We keep getting enquiries from produce packers and depots that stack Euro crates with a robot, and I'd like us to offer our own crate palletizing gripper. It takes four crates at once as a 1200 x 800 mm layer, 60 kg in all, and sets them on a pallet or takes them off. Think 20 a year, each to order for one customer's cell. Their own fitters must be able to keep it running with parts they can buy anywhere.

The crates are open plastic lattice, 599 x 399 x 150 mm, with 18 mm corner radii, and they often touch. They nest 7 mm deep with 3 mm of play a side. The foot flange above the seam has a 4 mm, 45 degree chamfer underneath. Stacks go eight high. A crate can be half a millimetre out in height and a pallet 3 mm. The layer already on the pallet is often knocked crooked, so straighten it before ours lands. The cell must know if a crate is missing, and if goods stand within 30 mm of the rim. If somebody hits the emergency stop or the air fails, the crates stay held.

The wrist is ISO 9409-1-160-6-M10. Through it come 24 V (32 W for the tool), PROFIBUS DP and air at 6 to 10 bar. The robot comes down the last bit at 0.25 m/s and never accelerates harder than 2 m/s². Keep the tool under 140 kg and within 600 mm below the wrist face. Stacks stand close together, so fully open it may stick out no more than 100 mm past the pallet edge, but I want 25 mm clear all round the layer as it comes down. Gripping should take less than a second. It works indoors, in damp halls.

# The design

## What one crate asks for

A crate weighs 15 kg. At 2 m/s² upward it pulls down with 15 × (9.81 + 2) = 177 N, and sideways with 30 N. The crates' sides are open lattice, so the dependable places to hold one are its rim, its foot flange and its outer faces.

The seam is the hard part. Eight crates at ±0.5 mm on a pallet that is 3 mm out add up to more than the 4 mm chamfer under which anything can enter. The tool has to find the layer's height itself.

## Holding four crates

| Option | Result |
|---|---|
| Squeeze only, no support below | With the cylinders chosen below, 362 / (1 + 0.2 × 156/85) = 265 N reaches the rim. Four faces × 0.2 friction × 265 N = 212 N against 177 N. Damp plastic uses up that margin |
| Squeeze the whole layer from outside, crate against crate | One missing crate frees its neighbours |
| Moving jaws between the crates | Two sheets and their travel do not fit in a nesting play of 3 mm |
| Fixed cross between the crates, outer jaws with a lip under the flange | Chosen |

Two upright 3 mm sheets cross under a frame. Each crate is pushed into its own corner of the cross by one jaw on its long side and one on its end. Crates on a 600 mm pitch move out by only 1 mm each.

The lips support two adjacent sides, so the crate's centre lies 75 mm outside the line between the lips' far ends. That tips it with 177 N × 0.075 m = 13.3 N m. Friction on the cross has to keep the crate level against this, and it sets the cylinder size.

## Twelve equal cylinders

Each jaw hangs on a guided air cylinder with a 32 mm bore and a 16 mm rod. The rod retracts to close: π/4 × (32² − 16²) × 0.6 = 362 N. The lip pulls about 291 mm below the rods, whose outer bushes are 85 mm apart. With a bush friction of 0.1, 362 / (1 + 0.2 × 291/85) = 215 N arrives at the lip. The two faces of the cross then resist 0.2 × 215 × (0.24 + 0.23) = 20 N m. A 25 mm bore with a 10 mm rod would leave 147 N and 14 N m, too close to 13.3.

The stroke is 75 mm. One type serves all twelve places, so the customer keeps one spare.

The price is moment in the guides. At the lowest contact it is about 115 N m: 115,000 / (2 × 785 mm³) = 73 MPa in the 20 mm rods. On the long sides the rods then reach only 13.5 mm into the last bush and bear 77 mm apart, so a bush carries 115,000 / (2 × 77) = 750 N. That is high for this size of cylinder, so I treat the guides as wearing parts. The maker's permitted moment still has to be compared with the 115 N m; if it is lower, a cylinder with heavier guides must take this one's place.

## Getting under a nested crate

The lip is a wedge with a flat sole: 17 mm reach, 0.4 mm at the tip and a 7 degree slope. It slides over the lower rim, meets the chamfer and lifts the crate. The sole may be from 0 to a little over 3 mm above the seam, and I aim for 1.5 mm.

Four laser distance sensors, one over each crate's rim, stop the robot at a reading of 85.5 mm. They see up to 135 mm, so the rim appears 49.5 mm before the stop. With 30 ms of delay the robot needs 0.25 × 30 + 250²/(2 × 2000) = 23 mm. Programmed pallet heights lose, because they carry the whole stack's error. A missing crate gives no valid reading and blocks the pick.

The cross must also get between touching crates. Its lower edge is ground at 5 degrees on both faces to a 0.4 mm land. A nose at the crossing enters first, where four round corners leave a gap. Whether the edge then parts full crates has to be tried on a stack; if it lands on a rim, the edge beside the nose must be cut higher, since the nose's tip already reaches down to the seam.

## Straightening the layer underneath

Four more jaws, in the middle of each side, reach below the held layer. Each steps inward 17 mm and carries a 5 mm acetal pad, so that the pad meets the lower layer while the stem stays 22 mm clear of the held one. A rubber stop touches the held crates after 2 mm more, inside the nesting play. These jaws open last, so the layer stays put while the lips withdraw.

They limit the end jaws. A 350 mm jaw like those on the long sides would overlap the middle jaw. At 194 mm it clears by 202 − 97 − 100 = 5 mm.

## Feeling for goods

A hinged arm with two rollers hangs into each crate. An optical sensor would read film, leaves and gaps differently; rollers rest on whatever lies under them. The crank uncovers the middle of the proximity switch at 9.7 degrees of lift, with goods 33 mm below the rim as the jaws close and 37 mm below it once the crates are held. About 1 mm farther out and up, the switch would change at 7 degrees, with goods about 50 mm below the rim, and the cell would also refuse rightly filled crates. Because so little counts, each switch is set on a block 33 mm below the rim, by turning it in its thread. An empty crate leaves the arm on its stop, clear of the floor.

## Frame, column and wrist

The frame is one 8 mm plate, 1126 × 716 mm. A welded tube frame would need machining after welding to bring twelve cylinder seats into one plane. The column makes 120 mm of height for the junction box and valves. Frame and column part at eight screws driven from below, so the gripper comes off while column and adapter stay on the robot. A stand must carry its nearly 120 kg first, since the fitter works beneath. Safe removal is missed until that stand is designed: where it bears between the jaws, how high it is and what keeps it from tipping have to be worked out.

## Materials and processes at 20 a year

No piece repays a mould or die at this number. Sheet is cut from a file, so a customer's change is a new file.

| Pieces | Material | Process and what it asks |
|---|---|---|
| Frame | S355, 8 mm | Laser; drilled, tapped and reamed in a jig; zinc |
| Dividers | S355, 3 mm | Laser, bent ledges, ground edge; zinc |
| Jaws | S355, 5 mm | Laser, brake; lips milled; zinc after welding |
| Ribs | S355, 4 mm | Laser, tabs to locate, stitch welds |
| Feeler arms, trays, switch bracket | S355 | Laser, bends where needed, drilled; zinc |
| Column, top flange, adapter | 6061-T6 | Turned with registers, then drilled; anodised |
| Pivot blocks, foot bars | 6061-T6 | Milled from flat bar; anodised |
| Centring pads | Acetal | Laser from sheet, countersunk |
| Rollers | Acetal | Turned |
| Stop pads | NBR | Laser from sheet, glued |

The jaws need their ribs. At the top row of lightening holes a gripping jaw has 46 mm of 5 mm sheet left: 362 × 212 / (46 × 25/6) = 400 MPa, over the steel's 355. With two 22 mm ribs it is about 56 MPa.

## Air, current and leads

One double-solenoid valve clamps each crate, and two more work the centring jaws. The valves keep their position when the stop cuts their supply. A pilot-operated check valve on each closing port traps the air. A sealed regulator limits the supply to 6 bar.

Power is 0.8 A × 24 V for sensors, 6 × 1.3 W for coils and 4 W for the bus coupler: 31 W. The 45 sensor and coil leads end in keyed plugs on rail modules, so a fitter can unplug one without disturbing the rest. Hose and cables come down from the wrist in one conduit.

## Building and servicing

1. Weld the ribs to the jaws and the trays to the feeler arms, then plate.
2. Press the dowels into the frame; fit feelers, cylinders, valves and box.
3. Hang the long divider, then the cross divider, with their height sensors.
4. Plug in the leads, then screw on the jaws over their centring sleeves.
5. Bolt adapter and column to the robot and hang the frame on the column.
6. Zero the height sensors over a gauge block; repeat this after changing a jaw.
7. Lower the gripper over crates to the picking height and set each feeler's switch on its block.

A jaw comes off with four screws. Trapped air is released first at the check valve's manual vent.

## Check against the brief

| Target | Verdict |
|---|---|
| 60 kg, 2 m/s² | To be tested. Friction at the cross gives 20 N m against 13.3, if it stays at 0.2 on damp plastic. If it slips, the crate sags until its rim bears on the cross, 291 − 156 = 135 mm above the jaws' push at the foot. Across the line between the lips' far ends that holds 215 × 0.135 × (0.85 + 0.53) = 40 N m, three times the load; the sag must be measured with wet crates |
| Under 140 kg | Met by estimate. Adding up the pieces gives about 124 kg, so weigh the first one |
| 600 mm below wrist face | Met, 527 mm |
| 100 mm past the pallet | Met, 87 mm at the ends and 78 mm at the sides |
| 25 mm clear all round | Met, 28.5 mm at the tightest pads |
| Grip under 1 s | To be tested; strokes at 200 mm/s take 0.3 + 0.2 s, plus valve delay |
| 32 W, 24 V | Not shown. 31 W leaves 1 W, and the sensors' 0.8 A is an estimate. Add up the data-sheet currents; if they come to more than 32 W, the cell must pulse the coils in turn |
| Wrist, bus, 6 to 10 bar air | Wrist, bus and 10 bar: met. At a 6 bar supply the regulator's own drop takes some of the force; to be tested |
| Enter the seam | To be tested. Likely error is ±1.2 mm; all errors added give ±2.1 mm, slightly outside the clear window. The robot lifts only when the cylinder switches show all eight gripping jaws home. Otherwise it opens them and retries 1 mm higher, then 1 mm lower than at first, which brings the worst error of 2.1 mm down to 1.1 mm; after that it stops with an alarm |
| Straighten the lower layer | To be tested; about 200 N reaches each pad |
| Missing crate, goods within 30 mm | Missing crate: met by layout. Goods: missed where they lie uneven, since the rollers feel only one place in each crate; a heap beside them goes unnoticed. The cell must also scan each filled crate before stacking. The kind of scanner and its place have to be worked out, and the scan must be tried on film and leaves |
| Held after stop or air loss | Holding met by layout; leakage over time to be tested. A leak drops crates, so the cell's gate stays locked, even without power, until the layer is set down, with an emergency release for rescue. We hand over no gripper to a cell without this lock |
| Damp hall | Zinc, anodising and plastics; life to be tested. The feelers' shoulder screws are still blackened or bare steel and must become stainless |
| Ordinary spares | Met for fittings, tube and screws, all catalogue sizes; jaws and pads are cut from file. Open for cylinders, valves and height sensors, whose fixing holes differ between makers: a make and a second source that fits must be named |

The weak spots are guide wear, the narrow seam window and the thin cross. If a crate has none opposite, I estimate that the cross divider gives about 2 mm at the rim. That is inside the 3 mm of play, but the play counts at the foot, which lies below the sheet's edge and moves farther. The movement there must be worked out, and it needs a test; if it is too much, the sheets need stiffeners above the rims.

The model below doesn't have the stand or the scan for heaped goods. Both hold up its release.

design.py (build123d, millimetres) builds the pieces and their assembly, and ends with product, the parts list, where each made piece names the folder of its shop programs. Its other words: bodies: what moves as one, the first standing still; joins: how the copies of a body hold; joints: a tree, each at 0 in the pose drawn; stops: copies that meet at the end of a range; cables: drawn only; order: each copy with the way it comes from, and how far; show: about six seconds of the product at work; stands: false if it is held, hung or bolted down; mounted: what a wall, door or bench holds; part_of: the larger machine; carries: the load of its use; yearly: how many are made in a year; spec: the ratings, loads, sizes and flows of such a product; drives: what moves each axis; tools: tool points with their payload. Part 1 of 4:

FILE: design.py
"""Crate palletizing gripper: twelve air-driven jaws press four Euro crates against a cross of dividers."""

from math import acos, asin, atan2, cos, degrees, hypot, radians, sin, tan

from build123d import *


# Metric threads: pitch, clearance hole, cap screw head, key
PITCH = {3: 0.5, 4: 0.7, 5: 0.8, 6: 1, 8: 1.25, 10: 1.5}
CLEAR = {3: 3.4, 4: 4.5, 6: 6.6, 8: 9, 10: 11}
HEAD = {3: 5.5, 4: 7, 6: 10, 8: 13, 10: 16}
KEY = {3: 2.5, 4: 3, 6: 5, 8: 6, 10: 8}
WASHER_D, WASHER_T = 12, 1.6  # captive on M6 screws: lock washers, and sealing washers in the box
G18, G18_PITCH = 9.73, 0.907  # ISO 228 G1/8
G14, G14_PITCH = 13.16, 1.337  # ISO 228 G1/4
SMALL_DOWEL, SMALL_DOWEL_L = 6, 12
LARGE_DOWEL, LARGE_DOWEL_L = 8, 16
SLIP, PRESS = 0.05, 0.02  # a dowel's play in the piece that lifts off, and its grip in the other
SEAT_HOLE, SEAT_DEPTH = 6.2, 5  # drilled holes by which blocks and valves drop on two dowels
BREAK = 0.5  # chamfer on machined edges
REAM_STOCK = 0.2  # a reamed hole is drilled so much smaller
TAP_ROOM = 3  # pitches by which a blind hole is deeper than its thread

# The layer: Euro module 600 x 400
CRATE_L, CRATE_W, CRATE_H = 599, 399, 150
CRATE_BASE, CRATE_FLANGE, CRATE_BAND = 7, 9, 23  # heights of stacking base, foot flange and rim band
CRATE_INSET, CRATE_WALL, CRATE_BASE_INSET = 12, 3, 18  # a base nests in the rim under it with 3 of play a side
CRATE_MESH, CRATE_CHAMFER, CRATE_EDGE_R = 36, 4, 1.5
DIVIDER_T, DIVIDER_H = 3, 266  # depth between the crates
LONG_DIVIDER_L, CROSS_DIVIDER_L, DIVIDER_CORNER, LAP_PLAY = 1124, 706, 8, 0.5
NOSE_W, NOSE_H, RAKE = 36, 21, 16  # the nose enters where the crates' round corners meet; from it the edge rises to the ends
BEVEL, LAND = 5, 0.4  # degrees on each face of the lower edge, which parts crates that touch
LEDGE_W, LEDGE_START, LEDGE_NOTCH, LEDGE_HOLES = 26, 80, 9, 15  # bent edges by which the dividers hang
LONG_SCREWS, CROSS_SCREWS = (94, 114, 170, 300, 410, 541, 555), (100, 170, 220, 332, 346)  # paired at the ends, where the jaws curl the frame
DIVIDER_DOWEL, LEDGE_PLAY = 135, 0.3
LAYER_X, LAYER_Y = CRATE_L + DIVIDER_T / 2, CRATE_W + DIVIDER_T / 2

# Guided cylinder: x across, y from the front face inward, z up from the frame
BORE, STROKE, ROD_D = 32, 75, 16  # bore and stroke
BODY_W, BODY_L, BODY_H = 110, 148, 49
AXIS_H = BODY_H / 2
GUIDE_X, GUIDE_D, BUSH_D = 39, 20, 25
BUSH_L, BUSH_YS = 30, (1, 56, 86)  # a gripping jaw's rods bear in the first and the last
YOKE_W, YOKE_H, YOKE_T, YOKE_GAP = 108, 47, 12, 10
YOKE_HOLES = (41, 31)
SLEEVE_D, SLEEVE_BORE, SLEEVE_L = 8, 6.4, 8  # centring sleeves round the upper two screws, half in the yoke
PORT_X, FRONT_PORT, REAR_PORT, PORT_DEPTH, PASSAGE_H = 26, 16, 132, 7, 39
MOUNT_X, MOUNT_YS, MOUNT_SINK = 21.5, (34, 74, 114), 6.5
SIDE_HOLE_PITCH = 37
TEE_SLOT = (10.5, 3.5, 9)  # in the underside
CYLINDER_DOWELS = ((-40, MOUNT_YS[0]), (40, MOUNT_YS[-1]))
SLOT_X, SLOT_W, SLOT_MOUTH, SLOT_DEPTH = 5, 6.4, 4.4, 6
CHAMBER, PISTON_L = 26, 28  # where the piston's travel begins, and its length
SWITCH_L, SQUEEZE = 28, 0.15  # seals are drawn free, so much thicker than their room
PRESSURE, CLOSING_N, OPENING_N, JAW_SPEED, PAYLOAD = 6, 362, 483, 200, 60  # bar, N, N, mm/s, kg

# Where the cylinders lie
FACE_X, FACE_Y = 563, 354  # their front faces
WIDE_X, END_Y = 305, 202

# Frame
FRAME_T, FRAME_X, FRAME_Y = 8, FACE_X, 358
SHOULDER_X, SHOULDER_Y = 365, 260  # where the corner struts begin
BAR_W, STRUT_W, FRAME_R, WINDOW_R = 12, 12, 15, 12
WINDOW_Y = 176
SIDE_WINDOW = (360, 446, 62, 140)
SEAT_WINDOW = (90, 60)  # under each cylinder
INNER_WINDOW = (122, 278, 34, 98)  # under the box and the valves
ROUND_WINDOW_D, ROUND_WINDOWS = 56, ((78, 106), (320, 64))

# Jaws: x across, z down from the top edge, the crate at +y
JAW_T, JAW_R = 5, 5
SHEET_T, BEND_R = 4, 4  # ribs and bracket
JAW_TOP = AXIS_H + YOKE_H / 2
JAW_H, STEM_W, WIDE_W, END_W = 324, 116, 350, 194
SHOULDER, WING = 156, 250
# The lip is a wedge with a flat sole. On a stack it runs in over the rim below, under the foot flange's chamfer, and lifts the crate
LIP, LIP_TIP, LIP_SLOPE, LIP_CORNER = 17, 0.4, 7, 4  # reach, thickness at the tip, degrees
LIP_RISE = LIP_TIP + (LIP - CRATE_CHAMFER) * tan(radians(LIP_SLOPE))  # of the flange over the sole
PICK_H = 1.5  # the height sensors stop the robot with the soles so far over the rim below
PICK_LIFT = PICK_H + LIP_RISE  # the crates are drawn as carried; on the stack they stand so much lower in the gripper
HOLE_D, HOLE_PITCH, FIRST_ROW, LOW_ROW = 35, 46, 103, 271
WING_HOLE_X = 79
RIB_X, RIB_DEPTH, RIB_NOSE, RIB_SLANT, RIB_END = 50, 22, 7, 20, 313
TABS, TAB_L, TAB_H, TAB_PLAY, RELIEF_D = (86, 210), 19, 4.5, 0.2, 3
STITCH_LEG, STITCHES = 3, ((0, 22), (97, 119), (197, 219), (291, 313))  # on both sides of each rib, from depth to depth
CENTRING_STITCHES, FOOT_STITCHES = ((0, 22), (116, 138), (222, 244)), ((332, 346), (392, 404))
CENTRING_H, CENTRING_W, CENTRING_SHOULDER = 412, 200, 193
STEP, STEP_TOP, STEP_END = 17, 250, 330
CENTRING_RIB_KNEE, CENTRING_RIB_END, CENTRING_RIB_TOE = 345, 404, 14
BAR_L, BAR_H, BAR_T, BAR_TOP = 186, 44, 6, 347
BAR_SCREW_X, BAR_SCREW_Z = 76, 373
BAR_PLAY = 0.5
SMALL_HOLE_X, SMALL_HOLE_Z, SMALL_HOLE_D = 6, 341, 4.5
CLINCH_HOLE, CLINCH_D, CLINCH_H, CLINCH_SHANK = 8.7, 11, 4, 0.9  # M6 nuts behind the bar screws
PAD_L, PAD_H, PAD_T, PAD_TOP = 190, 70, 5, 338  # bears on the layer under the held one, and lets it slide sideways
PAD_SCREW_X, PAD_SINK, SUNK_HEAD, PAD_SCREW_L = 36, 1, 9, 8  # ISO 10642 M4, their threads behind the foot bar
STOP_H, STOP_T, STOP_AT = 20, 6, 58  # on the slope; meets the held crates 2 after the pad has reached the layer's face
CENTRING_OUT = STEP + PAD_T  # the stem stands so far off the layer
DECK = CENTRING_H - JAW_TOP  # top of the frame over the centring jaws' tips

# Column, top flange and wrist adapter
COLUMN_D, COLUMN_H, COLUMN_BORE, COLUMN_FILLET = 90, 120, 50, 4
FOOT_D, FOOT_T, FOOT_PCD = 146, 18, 122
FOOT_PIN_ANGLE, FOOT_SLOT, FOOT_SLOT_DEPTH = 45, 1, 10  # the second dowel stands in a short radial slot
NECK_PCD, NECK_THREAD, NECK_PIN = 70, 18, 8
FLAT_ANGLE, FLAT_DEPTH, FLAT_H = 240, 2, 27
FLANGE_D, FLANGE_T = 225, 18
RECESS, PILOT_D, PILOT_PLAY = 3, 125, 0.1
LINK_PCD, LINK_SINK_D, LINK_SINK = 196, 18, 11
ADAPTER_D, ADAPTER_T, ADAPTER_BORE = 222, 25, 86
WRIST_PCD, WRIST_PILOT_D, WRIST_PLAY, WRIST_PILOT_H, WRIST_PIN = 160, 100, 0.03, 6, 10  # ISO 9409-1-160-6-M10
WRIST_PIN_L, WRIST_PIN_OUT = 20, 8  # the pin is pressed into the adapter, and clocks it on the robot's flange
NOTCH_ANGLE, NOTCH_W, NOTCH_R, NOTCH_DEPTH = 205, 24, 93, 12
EYE_ANGLE, EYE_DEPTH = 285, 12

# Feelers: u along the arm, w square to it, from the pivot
PIVOT_X, PIVOT_Y, PIVOT_H, DROOP = 490, 100, 30, 33
ARM_T, HUB_R, CRANK_W, ARM_L, ARM_DROP, ARM_H, HEEL = 8, 18, 12, 350, 39, 15, 40
ARM_SLOT = (-HEEL, 22, -10, 8)
BLOCK_T, BLOCK_R, BLOCK_BACK, BLOCK_FRONT, BLOCK_FOOT = 18, 22, 36, 30, 20
BLOCK_SCREWS, BLOCK_THREAD, BLOCK_DOWELS = (-4, 20), 10, (-26, 8)
PIVOT_D, PIVOT_L, PIVOT_THREAD, END_PLAY = 10, 20, 13, 0.15
PIVOT_BUSH_D, PIVOT_BUSH_L, PIVOT_FLANGE_D, PIVOT_FLANGE_T = 16, 16, 22, 3
PIVOT_BUSH_GRIP = 0.04  # sold as s7, for an H7 eye
BLOCK_FACE = ARM_T / 2 + PIVOT_FLANGE_T + END_PLAY
PIVOT_SINK = PIVOT_L - PIVOT_BUSH_L - 2 * END_PLAY
SENSOR_AT, SENSOR_L, SENSOR_GAP = (-26, -14.5), 25, 1  # the crank uncovers its middle at 9.7 degrees; goods up to the rim lift the arm 16
THIN_T, THIN_R = 3, 3
TRAY_START, TRAY_W, TRAY_CORNER = 270, 92, 4
AXLE_H, AXLE_U, SPARE_U, AXLE_HOLE, EAR_R = 13, 100, 9, 6.4, 6
TRAY_L, TRAY_H = ARM_L - TRAY_START, AXLE_H + EAR_R  # the floor ends with the arm, and only two ears inside the rollers' circle run on
TRAY_SLOT = 20  # in the floor; the arm drops into it and butts on its end with a step
ROLLER_D, ROLLER_W, ROLLER_BORE, ROLLER_BREAK, AXLE_D, AXLE_L = 28, 11.7, 8.2, 1, 8, 12
TRAY_DROP = ARM_DROP + ARM_H
ROLLER_AT = (TRAY_START + AXLE_U, TRAY_DROP - AXLE_H)
FEELER_LIFT = round(DROOP + degrees(atan2(ROLLER_AT[1], ROLLER_AT[0]) - asin((PIVOT_H + FRAME_T + ROLLER_D / 2) / hypot(*ROLLER_AT))), 2)

# Height sensors: one on the dividers over each crate, its beam on the crate's inner rim; depths count from the frame's underside
LASER_L, LASER_W, LASER_H, LASER_LEAD = 44, 20, 25, 12  # the lead leaves so far over the lower face
LASER_DEPTH, LONG_LASER, CROSS_LASER = 41, 475, 276  # of the lower face; places along the dividers, midway between two screws
LENS_L, LENS_W, LENS_T, LENS_SINK = 32, 14, 1, 1
STUD_D, STUD_L, STUD_PITCH, STUD_DEPTH = 3, 30, 37, 20  # two clinch studs locate and hold each sensor

# Air
TUBE, PILOT_TUBE, HOSE, TUBE_WALL, TUBE_BEND = 8, 4, 10, 1.25, 24
INSERT = {PILOT_TUBE: 14, TUBE: 18, HOSE: 21}  # a push-in fitting takes its tube so deep, past grab ring and seal to the stop
CHECK_SIDE_H, CHECK_BOSS, CHECK_H, PILOT_H, PILOT_REACH = 13, 14, 44, 51, 20
BANJO_T, BANJO_H, BANJO_REACH = 13, 21, 24
THROTTLE_H, THROTTLE_REACH = 11, 24
CLOSE_X, CLOSE_H = PORT_X - CHECK_BOSS - THROTTLE_H, BODY_H + CHECK_SIDE_H
OPEN_H = BODY_H + BANJO_H + THROTTLE_H
FITTING_D, TEE_REACH, COLLAR, LANE, OPEN_LANE = 13, 23, 3, 172, 168
ISLAND_X, VALVES, VALVE_PITCH = 232, 6, 20
MANIFOLD_W, MANIFOLD_H, MANIFOLD_FRONT, MANIFOLD_REAR = 70, 32, -45, 125
MANIFOLD_SCREWS, GALLERY_H, EXHAUST_Y = ((-27, -14), (27, -14), (-27, 116), (27, 116)), 14, -30
MANIFOLD_DOWELS, REGULATOR_DOWELS = ((0, -14), (0, 116)), ((0, -10), (0, 10))
VALVE_L, VALVE_W, VALVE_H, COIL_L, PLUG_L, PLUG_FOOT = 60, 18, 48, 42, 22, 12
VALVE_SCREWS, VALVE_SINK, SPOOL_D, ARMATURE_L = ((-23, -6), (23, 6)), 4, 8, 5
OUTLET_X, ELBOW_H, ELBOW_REACH = 10, 14, 23
CLOSE_WAYS, OPEN_WAYS = (225, 225, 225, 180, 180, 180), (0, 0, 0, 0, 0, 135)  # where the elbows point
STRAIGHT_L = 24
REGULATOR_AT, REGULATOR, REGULATOR_PORT_H, REGULATOR_SCREW = (-275, 183), (40, 36, 34), 20, 12
MONITOR_AT, MONITOR, MONITOR_SCREWS = (222, -144), (53, 16, 30), ((-17, 13), (21, 26))
MONITOR_FOOT, MONITOR_PORT_H = 3, 18
BRACKET_W, BRACKET_H, BRACKET_FOOT, BRACKET_SCREW = 58, 33, 28, (17, 20)
COLUMN_TEES = ((62, -82, 38), (62, -82, 54))  # tubes and leads leave room for the column's foot to lift out
CLIP_X, CLIP_W, CLIP_T, CLIP_SCREW, CLIP_END, POST_H, POST_THREAD = 264, 10, 1.2, 12, 17, 40, 8  # P-clips on posts, beside the Y pieces
CLIP_H, Y_PITCH = POST_H + CLIP_T + TUBE / 2, 13
Y_PIECES = ((-162, -LANE, CLIP_H - Y_PITCH / 2), (170, -LANE, 46))

# Junction box and what it holds
BOX_AT, BOX_W, BOX_L, BOX_H, BOX_WALL = (-239, 10), 200, 300, 120, 1.25
BOX_SHOULDER, BOX_NECK, BOX_RIM, LID_SKIRT = 97, 7, 116, 14
LID_SCREWS, BOX_SCREWS = (164, 250), (120, 240)
RAIL_L, RAIL_W, RAIL_H = 280, 35, 7.5  # EN 60715 TH35
RAIL_STUDS, RAIL_STUD_L = ((0, -132), (0, 132)), 10
MODULE_L, MODULE_W, MODULE_H, COUPLER_W, TERMINAL_W = 100, 24, 68, 40, 8
EARTH_Y, FUSE_YS, COUPLER_Y, INPUT_YS, OUTPUT_YS = -102, (-94, -86), -62, (-30, -6, 18, 90), (42, 66)
ANALOGUE_Y = INPUT_YS[-1] + MODULE_W
END_CLAMP_L, END_CLAMP_W, END_CLAMP_H = 56, 8, 40  # one at each end keeps the row, and the bus contacts in its sides, together
END_CLAMP_YS = (EARTH_Y - (TERMINAL_W + END_CLAMP_W) / 2, ANALOGUE_Y + (MODULE_W + END_CLAMP_W) / 2)
SOCKET_ROWS, SOCKET_COLUMNS = (-27, -9, 9, 27), (-5.5, 5.5)  # in the top of each input and output module
LEAD_PLUG, SOCKET_DEPTH, SOCKET_PLAY, LATCH_BARB = (8, 7, 12), 7, 0.05, 0.5
GLAND_D, GLAND_L, GLAND_BORE, GLAND_THREAD = 25, 28, 17, 9
LEFT_GLAND, RIGHT_GLANDS, GLAND_H = (-5, 26), (-45, 45, 92), 48
POWER_AT, BUS_AT = (-108, 72), (-62, 80)
POWER_SOCKET_L, POWER_PLUG_L, BUS_SOCKET_L, BUS_PLUG_L = 6, 80, 5, 56
HOLDER_Y, HOLDER_W, HOLDER_Z, HOLDER_H, HOLDER_SCREW, HOLDER_THREAD, HOLDER_SEAT = 86, 54, 54, 36, 20, 15, 10
CONDUIT_D, CONDUIT_ROOT, CONDUIT_BORE, CONDUIT_PITCH = 34, 30, 28, 6
CONDUIT_RISE, CONDUIT_BENDS, CONDUIT_RUN = 40, ((60, 48), (190, 42)), 108
LEAD, POWER_CABLE, BUS_CABLE = 2.6, 11, 8
CABLE_GRIP = 8  # in the round plugs
BOX_LEFT = BOX_AT[0] - BOX_W / 2
HOLDER_X = BOX_LEFT - HOLDER_W / 2

QUARTERS = ((-1, -1), (1, -1), (1, 1), (-1, 1))
UP, DOWN = (Align.CENTER, Align.CENTER, Align.MIN), (Align.CENTER, Align.CENTER, Align.MAX)
CUT = Mode.SUBTRACT

# The twelve axes, anticlockwise from the front left: name, kind, place of the cylinder, and how far its rod is out
STATIONS = []
for side, turn, face, layer, offset, kind, (first, last) in (
    ("front", 0, FACE_Y, LAYER_Y, WIDE_X, "wide", ("left", "right")),
    ("right", 90, FACE_X, LAYER_X, END_Y, "end", ("front", "rear")),
    ("rear", 180, FACE_Y, LAYER_Y, WIDE_X, "wide", ("right", "left")),
    ("left", 270, FACE_X, LAYER_X, END_Y, "end", ("rear", "front")),
):
    out = layer - face - YOKE_GAP - YOKE_T
    STATIONS += [
        (f"{side} {first} {kind} jaw", kind, Rot(0, 0, turn) * Pos(-offset, -face), out),
        (f"{side} centring jaw", "centring", Rot(0, 0, turn) * Pos(0, -face), out + CENTRING_OUT),
        (f"{side} {last} {kind} jaw", kind, Rot(0, 0, turn) * Pos(offset, -face), out),
    ]
FEELERS = [Pos(sx * PIVOT_X, sy * PIVOT_Y) * Rot(0, 0, 90 + 90 * sx) for sx, sy in QUARTERS]


def point(place, x=0, y=0, z=0):
    return (place * Pos(x, y, z)).position


def way(place, x=0, y=0, z=0):
    return point(place, x, y, z) - point(place)


def polar(radius, angle):
    return radius * cos(radians(angle)), radius * sin(radians(angle))


def circle_of(diameter, count, start=0):
    return [polar(diameter / 2, start + 360 * k / count) for k in range(count)]


def grid(width, height):
    return [(sx * width / 2, sy * height / 2) for sx, sy in QUARTERS]


def aim(origin, direction):
    """A place whose z points along the direction."""
    return Plane(origin=origin, z_dir=direction).location


def rod(d, start, end, mode=Mode.ADD):
    """A round boss or hole from one point to another."""
    span = Vector(end) - Vector(start)
    with Locations(aim(start, span)):
        Cylinder(d / 2, span.length, align=UP, mode=mode)


def tapped(d, depth, at, direction):
    """A blind thread, and the core hole that runs on under it."""
    rod(d, at, Vector(at) + Vector(direction) * depth, CUT)
    rod(round(d - PITCH[d] + 0.01, 1), at, Vector(at) + Vector(direction) * (depth + TAP_ROOM * PITCH[d]), CUT)


def block(x0, x1, y0, y1, z0, z1, mode=Mode.ADD):
    with Locations(((x0 + x1) / 2, (y0 + y1) / 2, (z0 + z1) / 2)):
        Box(abs(x1 - x0), abs(y1 - y0), abs(z1 - z0), mode=mode)


def hexagon(flats, plane=Plane.XY):
    with BuildSketch(plane, mode=Mode.PRIVATE) as section:
        RegularPolygon(flats / 2, 6, major_radius=False)
    return section.sketch


def outline(corners, plane=Plane.XY):
    """A closed outline; a corner with a third number is rounded to that radius."""
    with BuildSketch(plane, mode=Mode.PRIVATE) as section:
        with BuildLine():
            Polyline(*[corner[:2] for corner in corners], close=True)
        make_face()
        for x, y, radius in (corner for corner in corners if len(corner) == 3):
            fillet(section.vertices().sort_by_distance((x, y, 0))[0], radius)
    return section.sketch


def both_sides(half):
    """The corners of a symmetric outline from those of its right half."""
    return [*half, *[(-x, *rest) for x, *rest in reversed(half)]]


def ring(inner, outer, y0, y1, x=0):
    """A ring about a cylinder's rod, from y0 to y1."""
    with BuildSketch(Plane((x, y0, AXIS_H), z_dir=(0, 1, 0)), mode=Mode.PRIVATE) as section:
        Circle(outer / 2)
        if inner:
            Circle(inner / 2, mode=CUT)
    return extrude(section.sketch, y1 - y0, mode=Mode.PRIVATE)


# ---------------------------------------------------------------- frame

FOOT_SCREWS, FOOT_DOWELS = circle_of(FOOT_PCD, 8, 22.5), circle_of(FOOT_PCD, 2, FOOT_PIN_ANGLE)
CYLINDER_SCREWS = [(sx * MOUNT_X, y) for y in (MOUNT_YS[0], MOUNT_YS[-1]) for sx in (-1, 1)]
BOX_FIXINGS = [(BOX_AT[0] + x, BOX_AT[1] + y) for x, y in grid(*BOX_SCREWS)]
POST_FIXINGS = [(s * CLIP_X, -LANE - CLIP_SCREW) for s in (-1, 1)]
BRACKET_FIXINGS = [(MONITOR_AT[0] + s * BRACKET_SCREW[0], MONITOR_AT[1] + BRACKET_SCREW[1]) for s in (-1, 1)]
BLOCK_FIXINGS = [tuple(point(place, x, BLOCK_FACE + BLOCK_T / 2))[:2] for place in FEELERS for x in BLOCK_SCREWS]
ISLAND_FIXINGS = [(ISLAND_X + x, y) for x, y in MANIFOLD_SCREWS]
REGULATOR_FIXINGS = [(REGULATOR_AT[0] + s * REGULATOR_SCREW, REGULATOR_AT[1]) for s in (-1, 1)]
DIVIDER_FIXINGS = [(s * x, LEDGE_HOLES) for x in LONG_SCREWS for s in (-1, 1)] + [(LEDGE_HOLES, s * y) for y in CROSS_SCREWS for s in (-1, 1)]
DIVIDER_DOWELS = [(s * DIVIDER_DOWEL, LEDGE_HOLES) for s in (-1, 1)] + [(LEDGE_HOLES, s * DIVIDER_DOWEL) for s in (-1, 1)]
FRAME_M6 = [tuple(point(place, *at))[:2] for _, _, place, _ in STATIONS for at in CYLINDER_SCREWS] + BOX_FIXINGS + BRACKET_FIXINGS + DIVIDER_FIXINGS
FRAME_CLEAR_M6 = BLOCK_FIXINGS + ISLAND_FIXINGS + REGULATOR_FIXINGS
TOP_DOWELS = [
    *[tuple(point(place, *at))[:2] for _, _, place, _ in STATIONS for at in CYLINDER_DOWELS],
    *[tuple(point(place, x, BLOCK_FACE + BLOCK_T / 2))[:2] for place in FEELERS for x in BLOCK_DOWELS],
    *[(ISLAND_X + x, y) for x, y in MANIFOLD_DOWELS], *[(REGULATOR_AT[0] + x, REGULATOR_AT[1] + y) for x, y in REGULATOR_DOWELS],
]


def frame_blank():
    """The frame's outline and windows."""
    slope = (FRAME_Y - SHOULDER_Y) / (FRAME_X - SHOULDER_X)
    inside = FRAME_Y - STRUT_W * hypot(1, slope)
    tip = SHOULDER_X + (inside - SHOULDER_Y) / slope
    half = [(SHOULDER_X, -FRAME_Y, FRAME_R), (FRAME_X, -SHOULDER_Y, FRAME_R), (FRAME_X, SHOULDER_Y, FRAME_R), (SHOULDER_X, FRAME_Y, FRAME_R)]
    x0, x1, y0, y1 = BODY_W / 2, WIDE_X - BODY_W / 2, WINDOW_Y, FRAME_Y - BAR_W
    windows = [
        [(x0, y0, WINDOW_R), (x1, y0, WINDOW_R), (x1, y1, 4), (x0, y1, 4)],
        [(SHOULDER_X, SHOULDER_Y, 8), (tip, SHOULDER_Y, 3), (SHOULDER_X, inside, 4)],
        *[[(window[i], window[j], radius) for i, j in ((0, 2), (1, 2), (1, 3), (0, 3))] for window, radius in ((SIDE_WINDOW, 2 * WINDOW_R), (INNER_WINDOW, WINDOW_R))],
    ]
    rim = outline(both_sides(half))
    cuts = [outline([(sx * x, sy * y, r) for x, y, r in window]) for window in windows for sx, sy in QUARTERS]
    with BuildSketch(mode=Mode.PRIVATE) as blank:
        add(rim)
        add(cuts, mode=CUT)
        with Locations(*[place * Pos(0, MOUNT_YS[1]) for _, _, place, _ in STATIONS]):
            RectangleRounded(*SEAT_WINDOW, WINDOW_R, mode=CUT)
        with Locations(*[place * Pos(sum(ARM_SLOT[:2]) / 2, sum(ARM_SLOT[2:]) / 2) for place in FEELERS]):
            RectangleRounded(ARM_SLOT[1] - ARM_SLOT[0], ARM_SLOT[3] - ARM_SLOT[2], 3, mode=CUT)
        with Locations(*[(sx * x, sy * y) for x, y in ROUND_WINDOWS for sx, sy in QUARTERS]):
            Circle(ROUND_WINDOW_D / 2, mode=CUT)
    return blank.sketch


def make_frame():
    with BuildPart() as frame:
        extrude(frame_blank(), FRAME_T, dir=(0, 0, -1))
        for d, places in ((4, POST_FIXINGS), (6, FRAME_M6), (CLEAR[6], FRAME_CLEAR_M6), (CLEAR[10], FOOT_SCREWS), (SMALL_DOWEL - PRESS, TOP_DOWELS + DIVIDER_DOWELS), (LARGE_DOWEL - PRESS, FOOT_DOWELS)):
            with Locations(*places):
                Hole(d / 2)
    return frame.part


def knife_edge(length):
    """The corners of a divider's lower edge, from left to right."""
    right = [(NOSE_W, NOSE_H - DIVIDER_H), (length / 2, NOSE_H + RAKE - DIVIDER_H)]
    return [*[(-x, z) for x, z in reversed(right)], (0, -DIVIDER_H), *right]


def divider_face(length, top, lap_from_top):
    """A divider seen from the side, from its ledges' edge at top down. The two dividers cross in a half lap."""
    left, *nose, right = knife_edge(length)
    ledges = both_sides([(length / 2, top), (LEDGE_START, top), (LEDGE_START, -LEDGE_NOTCH, 2)])
    rim = outline([(*left, DIVIDER_CORNER), *nose, (*right, DIVIDER_CORNER), *ledges])
    lap = DIVIDER_T + LAP_PLAY
    with BuildSketch(mode=Mode.PRIVATE) as face:
        add(rim)
        with Locations((0, 0 if lap_from_top else -DIVIDER_H)):
            SlotCenterToCenter(DIVIDER_H, lap, rotation=90, mode=CUT)
        fillet(face.vertices().group_by(Axis.Y)[0], BREAK)
    return face.sketch


def bevel_stock(length, side):
    """What the wheel takes off one face: a wedge along each straight of the edge, mitred at the corners."""
    corners = [Vector(x, 0, z) for x, z in knife_edge(length)]
    inward = [(b - a).normalized().cross(Vector(0, 1, 0)) for a, b in zip(corners, corners[1:])]
    mitres = [Vector(0, 0, 1) / inward[0].Z, *[(a + b) / (1 + a.dot(b)) for a, b in zip(inward, inward[1:])], Vector(0, 0, 1) / inward[-1].Z]
    slope = tan(radians(BEVEL))
    section = [(-1, LAND / 2 - slope), ((DIVIDER_T - LAND / 2) / slope, DIVIDER_T), (-1, DIVIDER_T)]
    with BuildPart(mode=Mode.PRIVATE) as stock:
        loft([Face(Wire.make_polygon([at + mitre * up + Vector(0, side * y, 0) for up, y in section])) for at, mitre in zip(corners, mitres)], ruled=True)
    return stock.part


def ledge_holes(screws):
    """Screw holes, and a hole and a slot for the dowels, on y = 0."""
    with BuildSketch(mode=Mode.PRIVATE) as holes:
        with Locations(*[(s * x, 0) for x in screws for s in (-1, 1)]):
            Circle(CLEAR[6] / 2)
        with Locations((-DIVIDER_DOWEL, 0)):
            Circle((SMALL_DOWEL + LEDGE_PLAY) / 2)
        with Locations((DIVIDER_DOWEL, 0)):
            SlotCenterToCenter(2, SMALL_DOWEL + LEDGE_PLAY)
    return holes.sketch


def stud_holes(sensor_at):
    return [(s * sensor_at + k * STUD_PITCH / 2, -STUD_DEPTH) for s in (-1, 1) for k in (-1, 1)]


def divider(length, lap_from_top, screws, sensor_at):
    t = DIVIDER_T
    side = [(-t / 2, -DIVIDER_H), (t / 2, -DIVIDER_H), (t / 2, -t, THIN_R), (LEDGE_W, -t), (LEDGE_W, 0), (-t / 2, 0, THIN_R + t)]
    with BuildPart() as sheet:
        extrude(outline(side, Plane.YZ), length, both=True)
        extrude(Plane.XZ * divider_face(length, 1, lap_from_top), 2 * LEDGE_W, both=True, mode=Mode.INTERSECT)
        extrude(Pos(0, LEDGE_HOLES) * ledge_holes(screws), t, both=True, mode=CUT)
        add([bevel_stock(length, s) for s in (-1, 1)], mode=CUT)
        for x, z in stud_holes(sensor_at):
            rod(STUD_D, (x, -t, z), (x, t, z), CUT)
    return sheet.part


LONG_DIVIDER, CROSS_DIVIDER = (LONG_DIVIDER_L, False, LONG_SCREWS, LONG_LASER), (CROSS_DIVIDER_L, True, CROSS_SCREWS, CROSS_LASER)


def make_long_divider():
    return divider(*LONG_DIVIDER)


def make_cross_divider():
    return divider(*CROSS_DIVIDER)


# ---------------------------------------------------------------- height sensors

LASER_HOLES = [(s * STUD_PITCH / 2, LASER_DEPTH - STUD_DEPTH) for s in (-1, 1)]


def make_height_sensor():
    """Its side lies on the divider at y = 0; it looks down from z = 0, and its lead leaves toward -x."""
    with BuildPart() as housing:
        block(-LASER_L / 2, LASER_L / 2, 0, LASER_W, 0, LASER_H)
        fillet(housing.edges().filter_by(Axis.Y), 1)
        with Locations((0, LASER_W / 2)):
            Box(LENS_L, LENS_W, LENS_SINK + LENS_T, align=UP, mode=CUT)
        for x, z in LASER_HOLES:
            rod(CLEAR[STUD_D], (x, 0, z), (x, LASER_W, z), CUT)
    return housing.part


def make_height_sensor_lens():
    with BuildPart() as lens:
        with Locations((0, LASER_W / 2, LENS_SINK)):
            Box(LENS_L, LENS_W, LENS_T, align=UP)
    return lens.part


def make_clinch_stud():
    """Its head lies flush with the sheet's far face, on z = 0."""
    with BuildPart() as pin:
        Cylinder(STUD_D / 2, STUD_L, align=UP)
        chamfer(pin.faces().sort_by(Axis.Z)[-1].edges(), 0.35)
    return pin.part


def make_stud_nut():
    with BuildPart() as nut:
        extrude(hexagon(5.5), 2.4)
        Cylinder(2.6, 4, align=UP)
        Hole(STUD_D / 2)
    return nut.part


# ---------------------------------------------------------------- jaws

JAW_SCREWS = [(x, z - YOKE_H / 2) for x, z in grid(*YOKE_HOLES)]
JAW_SLEEVES = JAW_SCREWS[2:]
PAD_SCREWS = [(s * PAD_SCREW_X, -PAD_TOP - PAD_H / 2) for s in (-1, 1)]
STEM_HOLES = [(s * HOLE_PITCH / 2, -FIRST_ROW - k * HOLE_PITCH) for k in range(3) for s in (-1, 1)]
LOW_HOLES = [(s * HOLE_PITCH / 2, -LOW_ROW) for s in (-1, 1)]
WING_HOLES = [(s * (WING_HOLE_X + k * HOLE_PITCH / 2), -LOW_ROW + HOLE_PITCH * (k % 2)) for k in range(3) for s in (-1, 1)]
STEP_ANGLE = degrees(atan2(STEP, STEP_END - STEP_TOP))
STEP_SHIFT = JAW_T * tan(radians(STEP_ANGLE / 2))  # the outer face's corners lie so much lower
LIP_HEEL = LIP_TIP + LIP * tan(radians(LIP_SLOPE)) - JAW_H  # where the lip's slope meets the jaw's inner face


def wing_corners(width, length):
    """Right half of a gripping jaw of that width, up to the corner of its lip; every wing slopes alike."""
    wing = SHOULDER + (WING - SHOULDER) * (width - STEM_W) / (WIDE_W - STEM_W)
    return [(STEM_W / 2, 0, 2), (STEM_W / 2, -SHOULDER, 2), (width / 2, -wing, 2), (width / 2, -length, LIP_CORNER)]


def centring_corners(length):
    return [(STEM_W / 2, 0, 2), (STEM_W / 2, -CENTRING_SHOULDER, 2), (CENTRING_W / 2, 2 - STEP_TOP), (CENTRING_W / 2, -length, 3)]


def jaw_face(half, holes, plane=Plane.XY):
    """A jaw seen from outside: lightening holes, screw holes, and slots with reliefs for the ribs' tabs."""
    rim = outline(both_sides(half))
    with BuildSketch(plane, mode=Mode.PRIVATE) as face:
        add(rim)
        with Locations(*holes):
            Circle(HOLE_D / 2, mode=CUT)
        with Locations(*JAW_SCREWS):
            Circle(CLEAR[6] / 2, mode=CUT)
        with Locations(*[(s * RIB_X, -depth) for depth in TABS for s in (-1, 1)]):
            Rectangle(SHEET_T + TAB_PLAY, TAB_L + TAB_PLAY, mode=CUT)
            with GridLocations(SHEET_T + TAB_PLAY, TAB_L + TAB_PLAY - RELIEF_D + 0.4, 2, 2):
                Circle(RELIEF_D / 2, mode=CUT)
    return face.sketch


def sleeve_seats():
    for x, z in JAW_SLEEVES:
        rod(SLEEVE_D + SLIP, (x, 0, z), (x, -JAW_T, z), CUT)


def gripping_jaw(width, holes):
    side = [(0, 0), (0, LIP_HEEL, JAW_R), (LIP, LIP_TIP - JAW_H)]
    under = Vector(0, -JAW_T).rotate(Axis.Z, -LIP_SLOPE)
    side += [(LIP + under.X, LIP_TIP - JAW_H + under.Y), (-JAW_T, LIP_HEEL - JAW_T * tan(radians(45 - LIP_SLOPE / 2)), JAW_R + JAW_T), (-JAW_T, 0)]
    with BuildPart() as jaw:
        extrude(outline(side, Plane.YZ), width / 2, both=True)
        fillet(jaw.edges().filter_by(Axis((0, 0, 0), (0, under.X, under.Y))), LIP_CORNER)
        extrude(jaw_face(wing_corners(width, JAW_H + LIP), holes, Plane.XZ), 2 * LIP, both=True, mode=Mode.INTERSECT)
        split(bisect_by=Plane.XY.offset(-JAW_H), keep=Keep.TOP)  # the milled sole
        sleeve_seats()
    return jaw.part


def make_wide_jaw():
    return gripping_jaw(WIDE_W, STEM_HOLES + LOW_HOLES + WING_HOLES)


def make_end_jaw():
    return gripping_jaw(END_W, STEM_HOLES + LOW_HOLES)


def make_centring_jaw():
    inner = [(0, 0), (0, -STEP_TOP, JAW_R), (STEP, -STEP_END, JAW_R + JAW_T), (STEP, -CENTRING_H)]
    outer = [(STEP - JAW_T, -CENTRING_H), (STEP - JAW_T, -STEP_END - STEP_SHIFT, JAW_R), (-JAW_T, -STEP_TOP - STEP_SHIFT, JAW_R + JAW_T), (-JAW_T, 0)]
    with BuildPart() as jaw:
        extrude(outline(inner + outer, Plane.YZ), CENTRING_W, both=True)
        extrude(jaw_face(centring_corners(CENTRING_H), STEM_HOLES, Plane.XZ), 2 * STEP, both=True, mode=Mode.INTERSECT)
        for s in (-1, 1):
            rod(CLINCH_HOLE, (s * BAR_SCREW_X, 0, -BAR_SCREW_Z), (s * BAR_SCREW_X, STEP, -BAR_SCREW_Z), CUT)
            rod(SMALL_HOLE_D, (s * SMALL_HOLE_X, 0, -SMALL_HOLE_Z), (s * SMALL_HOLE_X, STEP, -SMALL_HOLE_Z), CUT)
        for x, z in PAD_SCREWS:
            rod(4, (x, 0, z), (x, STEP, z), CUT)
        sleeve_seats()
    return jaw.part


def make_centring_sleeve():
    with BuildPart() as sleeve:
        Cylinder(SLEEVE_D / 2, SLEEVE_L)
        chamfer(sleeve.edges().filter_by(GeomType.CIRCLE), 0.4)
        Hole(SLEEVE_BORE / 2)
    return sleeve.part


def rib(lower_corners):
    """A rib lying flat: its back on x = 0, its tabs toward +x."""
    rim = outline([(0, 0), (-RIB_NOSE, 0, 2), (-RIB_DEPTH, -RIB_SLANT, 2), *lower_corners])
    with BuildPart() as plate:
        with BuildSketch():
            add(rim)
            with Locations(*[(TAB_H / 2, -depth) for depth in TABS]):
                Rectangle(TAB_H, TAB_L)
        extrude(amount=SHEET_T)
    return plate.part


def make_jaw_rib():
    return rib([(-RIB_DEPTH, RIB_SLANT - RIB_END, 2), (-RIB_NOSE, -RIB_END, 2), (0, -RIB_END)])


def make_centring_rib():
    notch = STEP - BAR_T - BAR_PLAY  # the foot bar passes under the rib
    top, bottom = BAR_PLAY - BAR_TOP, -BAR_TOP - BAR_H - BAR_PLAY
    return rib([
        (-RIB_DEPTH, -CENTRING_RIB_KNEE, 2), (STEP - CENTRING_RIB_TOE, -CENTRING_RIB_END, 2), (STEP, -CENTRING_RIB_END),
        (STEP, bottom), (notch, bottom), (notch, top), (STEP, top),
        (STEP, -STEP_END - STEP_SHIFT, JAW_R), (0, -STEP_TOP - STEP_SHIFT, JAW_R + JAW_T),
    ])


def stitches(*rows):
    """Fillet beads in the corners between a jaw and its ribs; each row gives the y of the jaw's outer face, and the beads' depths."""
    with BuildPart() as beads:
        for y, spans in rows:
            for (top, end), (s, side) in ((span, corner) for span in spans for corner in QUARTERS):
                root = Vector(s * RIB_X + side * SHEET_T / 2, y, -(top + end) / 2)
                with BuildSketch(Plane(root, x_dir=(side, 0, 0), z_dir=(0, -side, 0))):
                    SlotOverall(end - top, 2 * STITCH_LEG, rotation=90)
                    split(bisect_by=Plane.YZ)
                revolve(axis=Axis(root, (0, 0, -side)), revolution_arc=90)
    return beads.part


def make_jaw_welds():
    return stitches((-JAW_T, STITCHES))


def make_centring_welds():
    return stitches((-JAW_T, CENTRING_STITCHES), (STEP - JAW_T, FOOT_STITCHES))


def make_foot_bar():
    with BuildPart() as bar:
        Box(BAR_L, BAR_H, BAR_T, align=UP)
        chamfer(bar.faces().sort_by(Axis.Z)[-1].edges(), BREAK)
        with Locations(*[(s * BAR_SCREW_X, BAR_TOP + BAR_H / 2 - BAR_SCREW_Z, BAR_T) for s in (-1, 1)]):
            Hole(CLEAR[6] / 2)
    return bar.part


def pad_blank():
    with BuildSketch(mode=Mode.PRIVATE) as blank:
        RectangleRounded(PAD_L, PAD_H, 5)
        with Locations(*[(s * BAR_SCREW_X, PAD_TOP + PAD_H / 2 - BAR_SCREW_Z) for s in (-1, 1)]):
            Circle(CLINCH_D / 2 + 1, mode=CUT)
    return blank.sketch


def make_centring_pad():
    """The crates bear on z = 0."""
    with BuildPart() as pad:
        extrude(pad_blank(), PAD_T)
        with Locations(*[aim((x, 0, 0), (0, 0, -1)) for x, _ in PAD_SCREWS]):
            CounterSinkHole(CLEAR[4] / 2, SUNK_HEAD / 2 + PAD_SINK, counter_sink_angle=90)
    return pad.part


def make_stop_pad():
    with BuildPart() as pad:
        with BuildSketch():
            RectangleRounded(PAD_L, STOP_H, 5)
        extrude(amount=STOP_T)
    return pad.part


def make_clinch_nut():
    with BuildPart() as nut:
        Cylinder(CLINCH_D / 2, CLINCH_H, align=UP)
        Cylinder(CLINCH_HOLE / 2, CLINCH_SHANK, align=DOWN)
        Hole(6 / 2)
    return nut.part


# ---------------------------------------------------------------- column

NECK_SCREWS, NECK_DOWEL = circle_of(NECK_PCD, 8, 22.5), polar(NECK_PCD / 2, 0)
LINK_SCREWS, LINK_DOWEL = circle_of(LINK_PCD, 6), polar(LINK_PCD / 2, 90)
WRIST_SCREWS, WRIST_DOWEL = circle_of(WRIST_PCD, 6, 30), polar(WRIST_PCD / 2, 0)
COLUMN_TOP = COLUMN_H + RECESS


def chamfered(corners, size=BREAK):
    """Breaks the corners of a square-stepped profile that are marked True."""
    result = []
    for k, (r, z, *broken) in enumerate(corners):
        for near in (corners[k - 1], corners[(k + 1) % len(corners)]) if broken == [True] else ():
            length = hypot(near[0] - r, near[1] - z)
            result.append((r + size * (near[0] - r) / length, z + size * (near[1] - z) / length))
        if broken != [True]:
            result.append((r, z, *broken))
    return result


COLUMN_PROFILE = chamfered([
    (COLUMN_BORE / 2, 0), (FOOT_D / 2, 0, True), (FOOT_D / 2, FOOT_T, True), (COLUMN_D / 2, FOOT_T, COLUMN_FILLET),
    (COLUMN_D / 2, COLUMN_TOP, True), (COLUMN_BORE / 2, COLUMN_TOP),
])
FLANGE_PROFILE = chamfered([
    (COLUMN_BORE / 2, RECESS), ((COLUMN_D + PILOT_PLAY) / 2, RECESS), ((COLUMN_D + PILOT_PLAY) / 2, 0, True), (FLANGE_D / 2, 0, True),
    (FLANGE_D / 2, FLANGE_T, True), (PILOT_D / 2, FLANGE_T, True), (PILOT_D / 2, FLANGE_T - RECESS), (COLUMN_BORE / 2, FLANGE_T - RECESS),
])
ADAPTER_PROFILE = chamfered([
    (ADAPTER_BORE / 2, BREAK - RECESS, True), ((PILOT_D - PILOT_PLAY) / 2, BREAK - RECESS, True), ((PILOT_D - PILOT_PLAY) / 2, 0), (ADAPTER_D / 2, 0, True),
    (ADAPTER_D / 2, ADAPTER_T, True), ((WRIST_PILOT_D - WRIST_PLAY) / 2, ADAPTER_T), ((WRIST_PILOT_D - WRIST_PLAY) / 2, ADAPTER_T + WRIST_PILOT_H, True),
    (ADAPTER_BORE / 2, ADAPTER_T + WRIST_PILOT_H, True),
])


def make_column():
    with BuildPart() as column:
        revolve(outline(COLUMN_PROFILE, Plane.XZ), Axis.Z)
        with Locations(*FOOT_SCREWS):
            Hole(10 / 2)
        with Locations(FOOT_DOWELS[0]):
            Hole((LARGE_DOWEL + SLIP) / 2)
        with Locations(FOOT_DOWELS[1]):
            Hole((LARGE_DOWEL - REAM_STOCK) / 2)
        with BuildSketch():
            with Locations(FOOT_DOWELS[1]):
                SlotCenterToCenter(FOOT_SLOT, LARGE_DOWEL + SLIP, rotation=FOOT_PIN_ANGLE)
        extrude(amount=FOOT_SLOT_DEPTH, mode=CUT)
        for at in NECK_SCREWS:
            tapped(8, NECK_THREAD, (*at, COLUMN_TOP), (0, 0, -1))
        with Locations((0, 0, COLUMN_TOP)):
            with Locations(NECK_DOWEL):
                Cylinder((SMALL_DOWEL - PRESS) / 2, NECK_PIN, align=DOWN, mode=CUT)
                Cylinder((SMALL_DOWEL - REAM_STOCK) / 2, NECK_PIN + 1, align=DOWN, mode=CUT)
            with PolarLocations(COLUMN_D / 2, 1, FLAT_ANGLE):
                Box(2 * FLAT_DEPTH, COLUMN_D, FLAT_H, align=DOWN, mode=CUT)
    return column.part


def make_top_flange():
    with BuildPart() as flange:
        revolve(outline(FLANGE_PROFILE, Plane.XZ), Axis.Z)
        for d, places in ((CLEAR[8], NECK_SCREWS), (SMALL_DOWEL + SLIP, [NECK_DOWEL]), (CLEAR[10], LINK_SCREWS), (LARGE_DOWEL - PRESS, [LINK_DOWEL])):
            with Locations(*places):
                Hole(d / 2)
        with Locations(*LINK_SCREWS):
            Cylinder(LINK_SINK_D / 2, LINK_SINK, align=UP, mode=CUT)
    return flange.part


def make_wrist_adapter():
    with BuildPart() as adapter:
        revolve(outline(ADAPTER_PROFILE, Plane.XZ), Axis.Z)
        for d, places in ((10, LINK_SCREWS), (LARGE_DOWEL + SLIP, [LINK_DOWEL]), (CLEAR[10], WRIST_SCREWS), (WRIST_PIN - PRESS, [WRIST_DOWEL])):
            with Locations(*places):
                Hole(d / 2)
        with Locations(*WRIST_SCREWS):
            Cylinder(LINK_SINK_D / 2, LINK_SINK, align=UP, mode=CUT)
        with BuildSketch(Plane.XY.offset(ADAPTER_T)):
            with PolarLocations(NOTCH_R + NOTCH_W, 1, NOTCH_ANGLE):
                SlotOverall(2 * NOTCH_W, NOTCH_W)
                with Locations((0, 0)):
                    Rectangle(NOTCH_W, NOTCH_W)
        extrude(amount=-NOTCH_DEPTH, mode=CUT)
        tapped(8, EYE_DEPTH, (*polar(ADAPTER_D / 2, EYE_ANGLE), ADAPTER_T / 2), (*polar(-1, EYE_ANGLE), 0))  # spare thread, for a clamp of the robot's hoses
    return adapter.part

# ---------------------------------------------------------------- feelers


def drooped(u, w):
    """A point of the feeler as it hangs on its stop."""
    c, s = cos(radians(DROOP)), sin(radians(DROOP))
    return u * c + w * s, w * c - u * s


def tangent_point(x, y, radius, side):
    return polar(radius, degrees(atan2(y, x) + side * acos(radius / hypot(x, y))))


def make_feeler_arm():
    under = -ARM_DROP - ARM_H
    heel = drooped((-HEEL - under * sin(radians(DROOP))) / cos(radians(DROOP)), under)
    knee = (-HEEL, 2 - PIVOT_H)
    rim = outline([
        drooped(CRANK_W, 0), tangent_point(*knee, HUB_R, -1), (*knee, 2), (*heel, 1),
        drooped(TRAY_START + TRAY_SLOT, under), drooped(TRAY_START + TRAY_SLOT, under + THIN_T), (*drooped(ARM_L, under + THIN_T), 1),
        (*drooped(ARM_L, -ARM_DROP), 4), (*drooped(CRANK_W, -ARM_DROP), 6),
    ])
    with BuildPart() as arm:
        with BuildSketch():
            add(rim)
            Circle(HUB_R)
        extrude(amount=ARM_T / 2, both=True)
        Hole(PIVOT_BUSH_D / 2)
        chamfer(arm.faces().sort_by(Axis.Z)[0].inner_wires()[0].edges(), BREAK)
    return arm.part


def make_roller_tray():
    half = [(TRAY_W / 2, 0, THIN_R + THIN_T), (TRAY_W / 2, TRAY_H), (TRAY_W / 2 - THIN_T, TRAY_H), (TRAY_W / 2 - THIN_T, THIN_T, THIN_R)]
    cheek = outline([(0, 0), (TRAY_L, 0), (TRAY_L, AXLE_H - EAR_R), (AXLE_U, AXLE_H - EAR_R), (AXLE_U, TRAY_H), (0, TRAY_H, TRAY_CORNER)])
    with BuildPart() as tray:
        extrude(outline(both_sides(half), Plane.YZ), AXLE_U + 2 * EAR_R, dir=(1, 0, 0))
        with BuildSketch(Plane.XZ):
            add(cheek)
            with Locations((AXLE_U, AXLE_H)):
                Circle(EAR_R)
        extrude(amount=TRAY_W, both=True, mode=Mode.INTERSECT)
        block(0, TRAY_SLOT, -(ARM_T + TAB_PLAY) / 2, (ARM_T + TAB_PLAY) / 2, 0, THIN_T, CUT)
        for u in (SPARE_U, AXLE_U):
            rod(AXLE_HOLE, (u, -TRAY_W, AXLE_H), (u, TRAY_W, AXLE_H), CUT)
    return tray.part


ROLLER_PROFILE = chamfered([(ROLLER_BORE / 2, 0), (ROLLER_D / 2, 0, True), (ROLLER_D / 2, ROLLER_W, True), (ROLLER_BORE / 2, ROLLER_W)], ROLLER_BREAK)


def make_roller():
    with BuildPart() as roller:
        revolve(outline(ROLLER_PROFILE, Plane.XZ), Axis.Z)
    return roller.part


def block_outline():
    back, front = (-BLOCK_BACK, BLOCK_FOOT - PIVOT_H), (BLOCK_FRONT, BLOCK_FOOT - PIVOT_H)
    rim = outline([(-BLOCK_BACK, -PIVOT_H), (BLOCK_FRONT, -PIVOT_H), (*front, 5), tangent_point(*front, BLOCK_R, 1), tangent_point(*back, BLOCK_R, -1), (*back, 5)])
    with BuildSketch(mode=Mode.PRIVATE) as section:
        add(rim)
        Circle(BLOCK_R)
    return section.sketch


def make_pivot_block():
    with BuildPart() as lug:
        extrude(block_outline(), BLOCK_T, dir=(0, 0, -1))
        CounterBoreHole(8 / 2, (PIVOT_D + SLIP) / 2, PIVOT_SINK)
        with Locations(SENSOR_AT):
            Hole(8 / 2)  # M8 x 1 for the sensor
        for x in BLOCK_SCREWS:
            tapped(6, BLOCK_THREAD, (x, -PIVOT_H, -BLOCK_T / 2), (0, 1, 0))
        for x in BLOCK_DOWELS:
            rod(SEAT_HOLE, (x, -PIVOT_H, -BLOCK_T / 2), (x, SEAT_DEPTH - PIVOT_H, -BLOCK_T / 2), CUT)
    return lug.part


def make_pivot_bush():
    with BuildPart() as bush:
        Cylinder(PIVOT_FLANGE_D / 2, PIVOT_FLANGE_T, align=UP)
        Cylinder((PIVOT_BUSH_D + PIVOT_BUSH_GRIP) / 2, PIVOT_BUSH_L - PIVOT_FLANGE_T, align=DOWN)
        chamfer(bush.faces().sort_by(Axis.Z)[0].edges(), 0.4)
        Hole((PIVOT_D + 0.04) / 2)
    return bush.part


def shoulder_screw(d, length, thread, thread_length, head, head_height):
    """ISO 7379: the shoulder stands on z = 0."""
    with BuildPart() as screw:
        Cylinder(thread / 2, thread_length, align=DOWN)
        chamfer(screw.faces().sort_by(Axis.Z)[0].edges(), 0.6)
        Cylinder(d / 2, length, align=UP)
        rod(head, (0, 0, length), (0, 0, length + head_height))
        extrude(hexagon(d / 2, Plane.XY.offset(length + head_height)), -0.6 * head_height, mode=CUT)
    return screw.part


def make_pivot_screw():
    return shoulder_screw(PIVOT_D, PIVOT_L, 8, PIVOT_THREAD, 16, 7)


def make_roller_screw():
    return shoulder_screw(AXLE_D, AXLE_L, 6, 11, 13, 5.5)


def make_stop_nut():
    with BuildPart() as nut:
        extrude(hexagon(10), 5.2)
        Cylinder(4.7, 7, align=UP)
        Hole(6 / 2)
    return nut.part


def make_sensor_nut():
    return lock_nut(8, 13)


def make_feeler_sensor():
    with BuildPart() as sensor:
        Cylinder(8 / 2, SENSOR_L, align=DOWN)
        chamfer(sensor.edges().filter_by(GeomType.CIRCLE), 0.5)
    return sensor.part


# ---------------------------------------------------------------- guided cylinder, drawn with its rod in

PISTON_Y = CHAMBER + STROKE
COVER_Y = PISTON_Y + PISTON_L + 2
CIRCLIP_YS, STATIC_SEAL_YS = (2.5, BODY_L - 4), (9.5, COVER_Y + 7)
PISTON_SEAL_YS, MAGNET_Y, GROOVE_D = (PISTON_Y + 3, PISTON_Y + 21), PISTON_Y + 11, BORE - 7


def make_cylinder_body():
    with BuildPart() as body:
        block(-BODY_W / 2, BODY_W / 2, 0, BODY_L, 0, BODY_H)
        chamfer(body.edges().filter_by(Axis.Y), 0.8)
        add([ring(0, BORE, 0, BODY_L), *[ring(0, BORE + 2, y, y + 1.5) for y in CIRCLIP_YS]], mode=CUT)
        for s in (-1, 1):
            add([ring(0, BUSH_D, 0, BUSH_YS[-1] + BUSH_L, s * GUIDE_X), ring(0, BUSH_D - 1, 0, BODY_L, s * GUIDE_X)], mode=CUT)
            block(s * SLOT_X - SLOT_W / 2, s * SLOT_X + SLOT_W / 2, 0, BODY_L, BODY_H - SLOT_DEPTH, BODY_H - 2, CUT)
            block(s * SLOT_X - SLOT_MOUTH / 2, s * SLOT_X + SLOT_MOUTH / 2, 0, BODY_L, BODY_H - 2, BODY_H, CUT)
            block(s * MOUNT_X - CLEAR[6] / 2, s * MOUNT_X + CLEAR[6] / 2, 0, BODY_L, 0, TEE_SLOT[1], CUT)
            block(s * MOUNT_X - TEE_SLOT[0] / 2, s * MOUNT_X + TEE_SLOT[0] / 2, 0, BODY_L, *TEE_SLOT[1:], CUT)
        with Locations(*[(s * MOUNT_X, y, BODY_H) for y in MOUNT_YS for s in (-1, 1)]):
            CounterBoreHole(CLEAR[6] / 2, 10.6 / 2, MOUNT_SINK)
        with Locations(CYLINDER_DOWELS[0]):
            Cylinder((SMALL_DOWEL + SLIP) / 2, 6, align=UP, mode=CUT)
        with BuildSketch():
            with Locations(CYLINDER_DOWELS[1]):
                SlotCenterToCenter(2, SMALL_DOWEL + SLIP, rotation=45)
        extrude(amount=6, mode=CUT)
        for y in (FRONT_PORT, REAR_PORT):
            rod(G18, (PORT_X, y, BODY_H), (PORT_X, y, BODY_H - PORT_DEPTH), CUT)
            rod(4, (PORT_X, y, BODY_H), (PORT_X, y, PASSAGE_H - 2), CUT)
            rod(3, (0, y, PASSAGE_H), (BODY_W / 2, y, PASSAGE_H), CUT)
            rod(G18, (BODY_W / 2 - 4, y, PASSAGE_H), (BODY_W / 2, y, PASSAGE_H), CUT)
        with Locations(*[aim((-BODY_W / 2, y, AXIS_H + s * SIDE_HOLE_PITCH / 2), (1, 0, 0)) for y in MOUNT_YS for s in (-1, 1)]):
            Cylinder(5 / 2, 10, align=UP, mode=CUT)
        with Locations(*[aim((-BODY_W / 2, y, AXIS_H), (1, 0, 0)) for y in MOUNT_YS[:2]]):
            Cylinder(7 / 2, 2.5, align=UP, mode=CUT)
    return body.part


def make_guide_bushes():
    with BuildPart() as bushes:
        add([ring(GUIDE_D + 0.06, BUSH_D, y, y + BUSH_L, s * GUIDE_X) for y in BUSH_YS for s in (-1, 1)])
    return bushes.part


def make_cylinder_covers():
    with BuildPart() as covers:
        add([ring(ROD_D + 0.1, BORE, 4, 13), ring(ROD_D + 0.1, BORE - 5, 13, CHAMBER - 2)])  # collar
        add([ring(0, BORE - 5, COVER_Y, COVER_Y + 4), ring(0, BORE, COVER_Y + 4, CIRCLIP_YS[1])])  # end cover
        add([ring(0, ROD_D + 6, 4, 9), *[ring(BORE - 3, BORE, y, y + 2) for y in STATIC_SEAL_YS]], mode=CUT)
    return covers.part


def make_cylinder_seals():
    with BuildPart() as seals:
        add(ring(ROD_D - 6 * SQUEEZE, ROD_D + 6, 4.5, 8.5))  # rod seal and wiper
        add([ring(BORE - 3, BORE + 3 * SQUEEZE, y + 0.3, y + 1.7) for y in STATIC_SEAL_YS])
        add([ring(ROD_D + 3, BORE - 6, CHAMBER - 2, CHAMBER), ring(ROD_D + 3, BORE - 6, COVER_Y - 2, COVER_Y)])  # bumpers
    return seals.part


def make_circlips_and_plugs():
    with BuildPart() as parts:
        add([ring(BORE - 5, BORE + 2, y, y + 1.5) for y in CIRCLIP_YS])
        block(-3, 3, 0, BODY_L, 0, AXIS_H, CUT)
        for y in (FRONT_PORT, REAR_PORT):
            rod(G18, (BODY_W / 2 - 4, y, PASSAGE_H), (BODY_W / 2 - 0.5, y, PASSAGE_H))
            extrude(hexagon(5, Plane((BODY_W / 2, y, PASSAGE_H), z_dir=(-1, 0, 0))), 3, mode=CUT)
    return parts.part


def make_piston():
    with BuildPart() as piston:
        add(ring(10, BORE - 0.4, PISTON_Y, PISTON_Y + PISTON_L))
        add([*[ring(GROOVE_D, BORE, y, y + 4) for y in PISTON_SEAL_YS], ring(GROOVE_D, BORE, MAGNET_Y, MAGNET_Y + 6)], mode=CUT)
        add(ring(0, ROD_D, PISTON_Y + PISTON_L - 6, PISTON_Y + PISTON_L), mode=CUT)
    return piston.part


def make_piston_seals():
    with BuildPart() as seals:
        add([ring(GROOVE_D, BORE + (BORE - GROOVE_D) * SQUEEZE, y + 0.6, y + 3.4) for y in PISTON_SEAL_YS])
    return seals.part


def make_piston_magnet():
    with BuildPart() as magnet:
        add(ring(GROOVE_D, BORE - 1, MAGNET_Y, MAGNET_Y + 6))
    return magnet.part
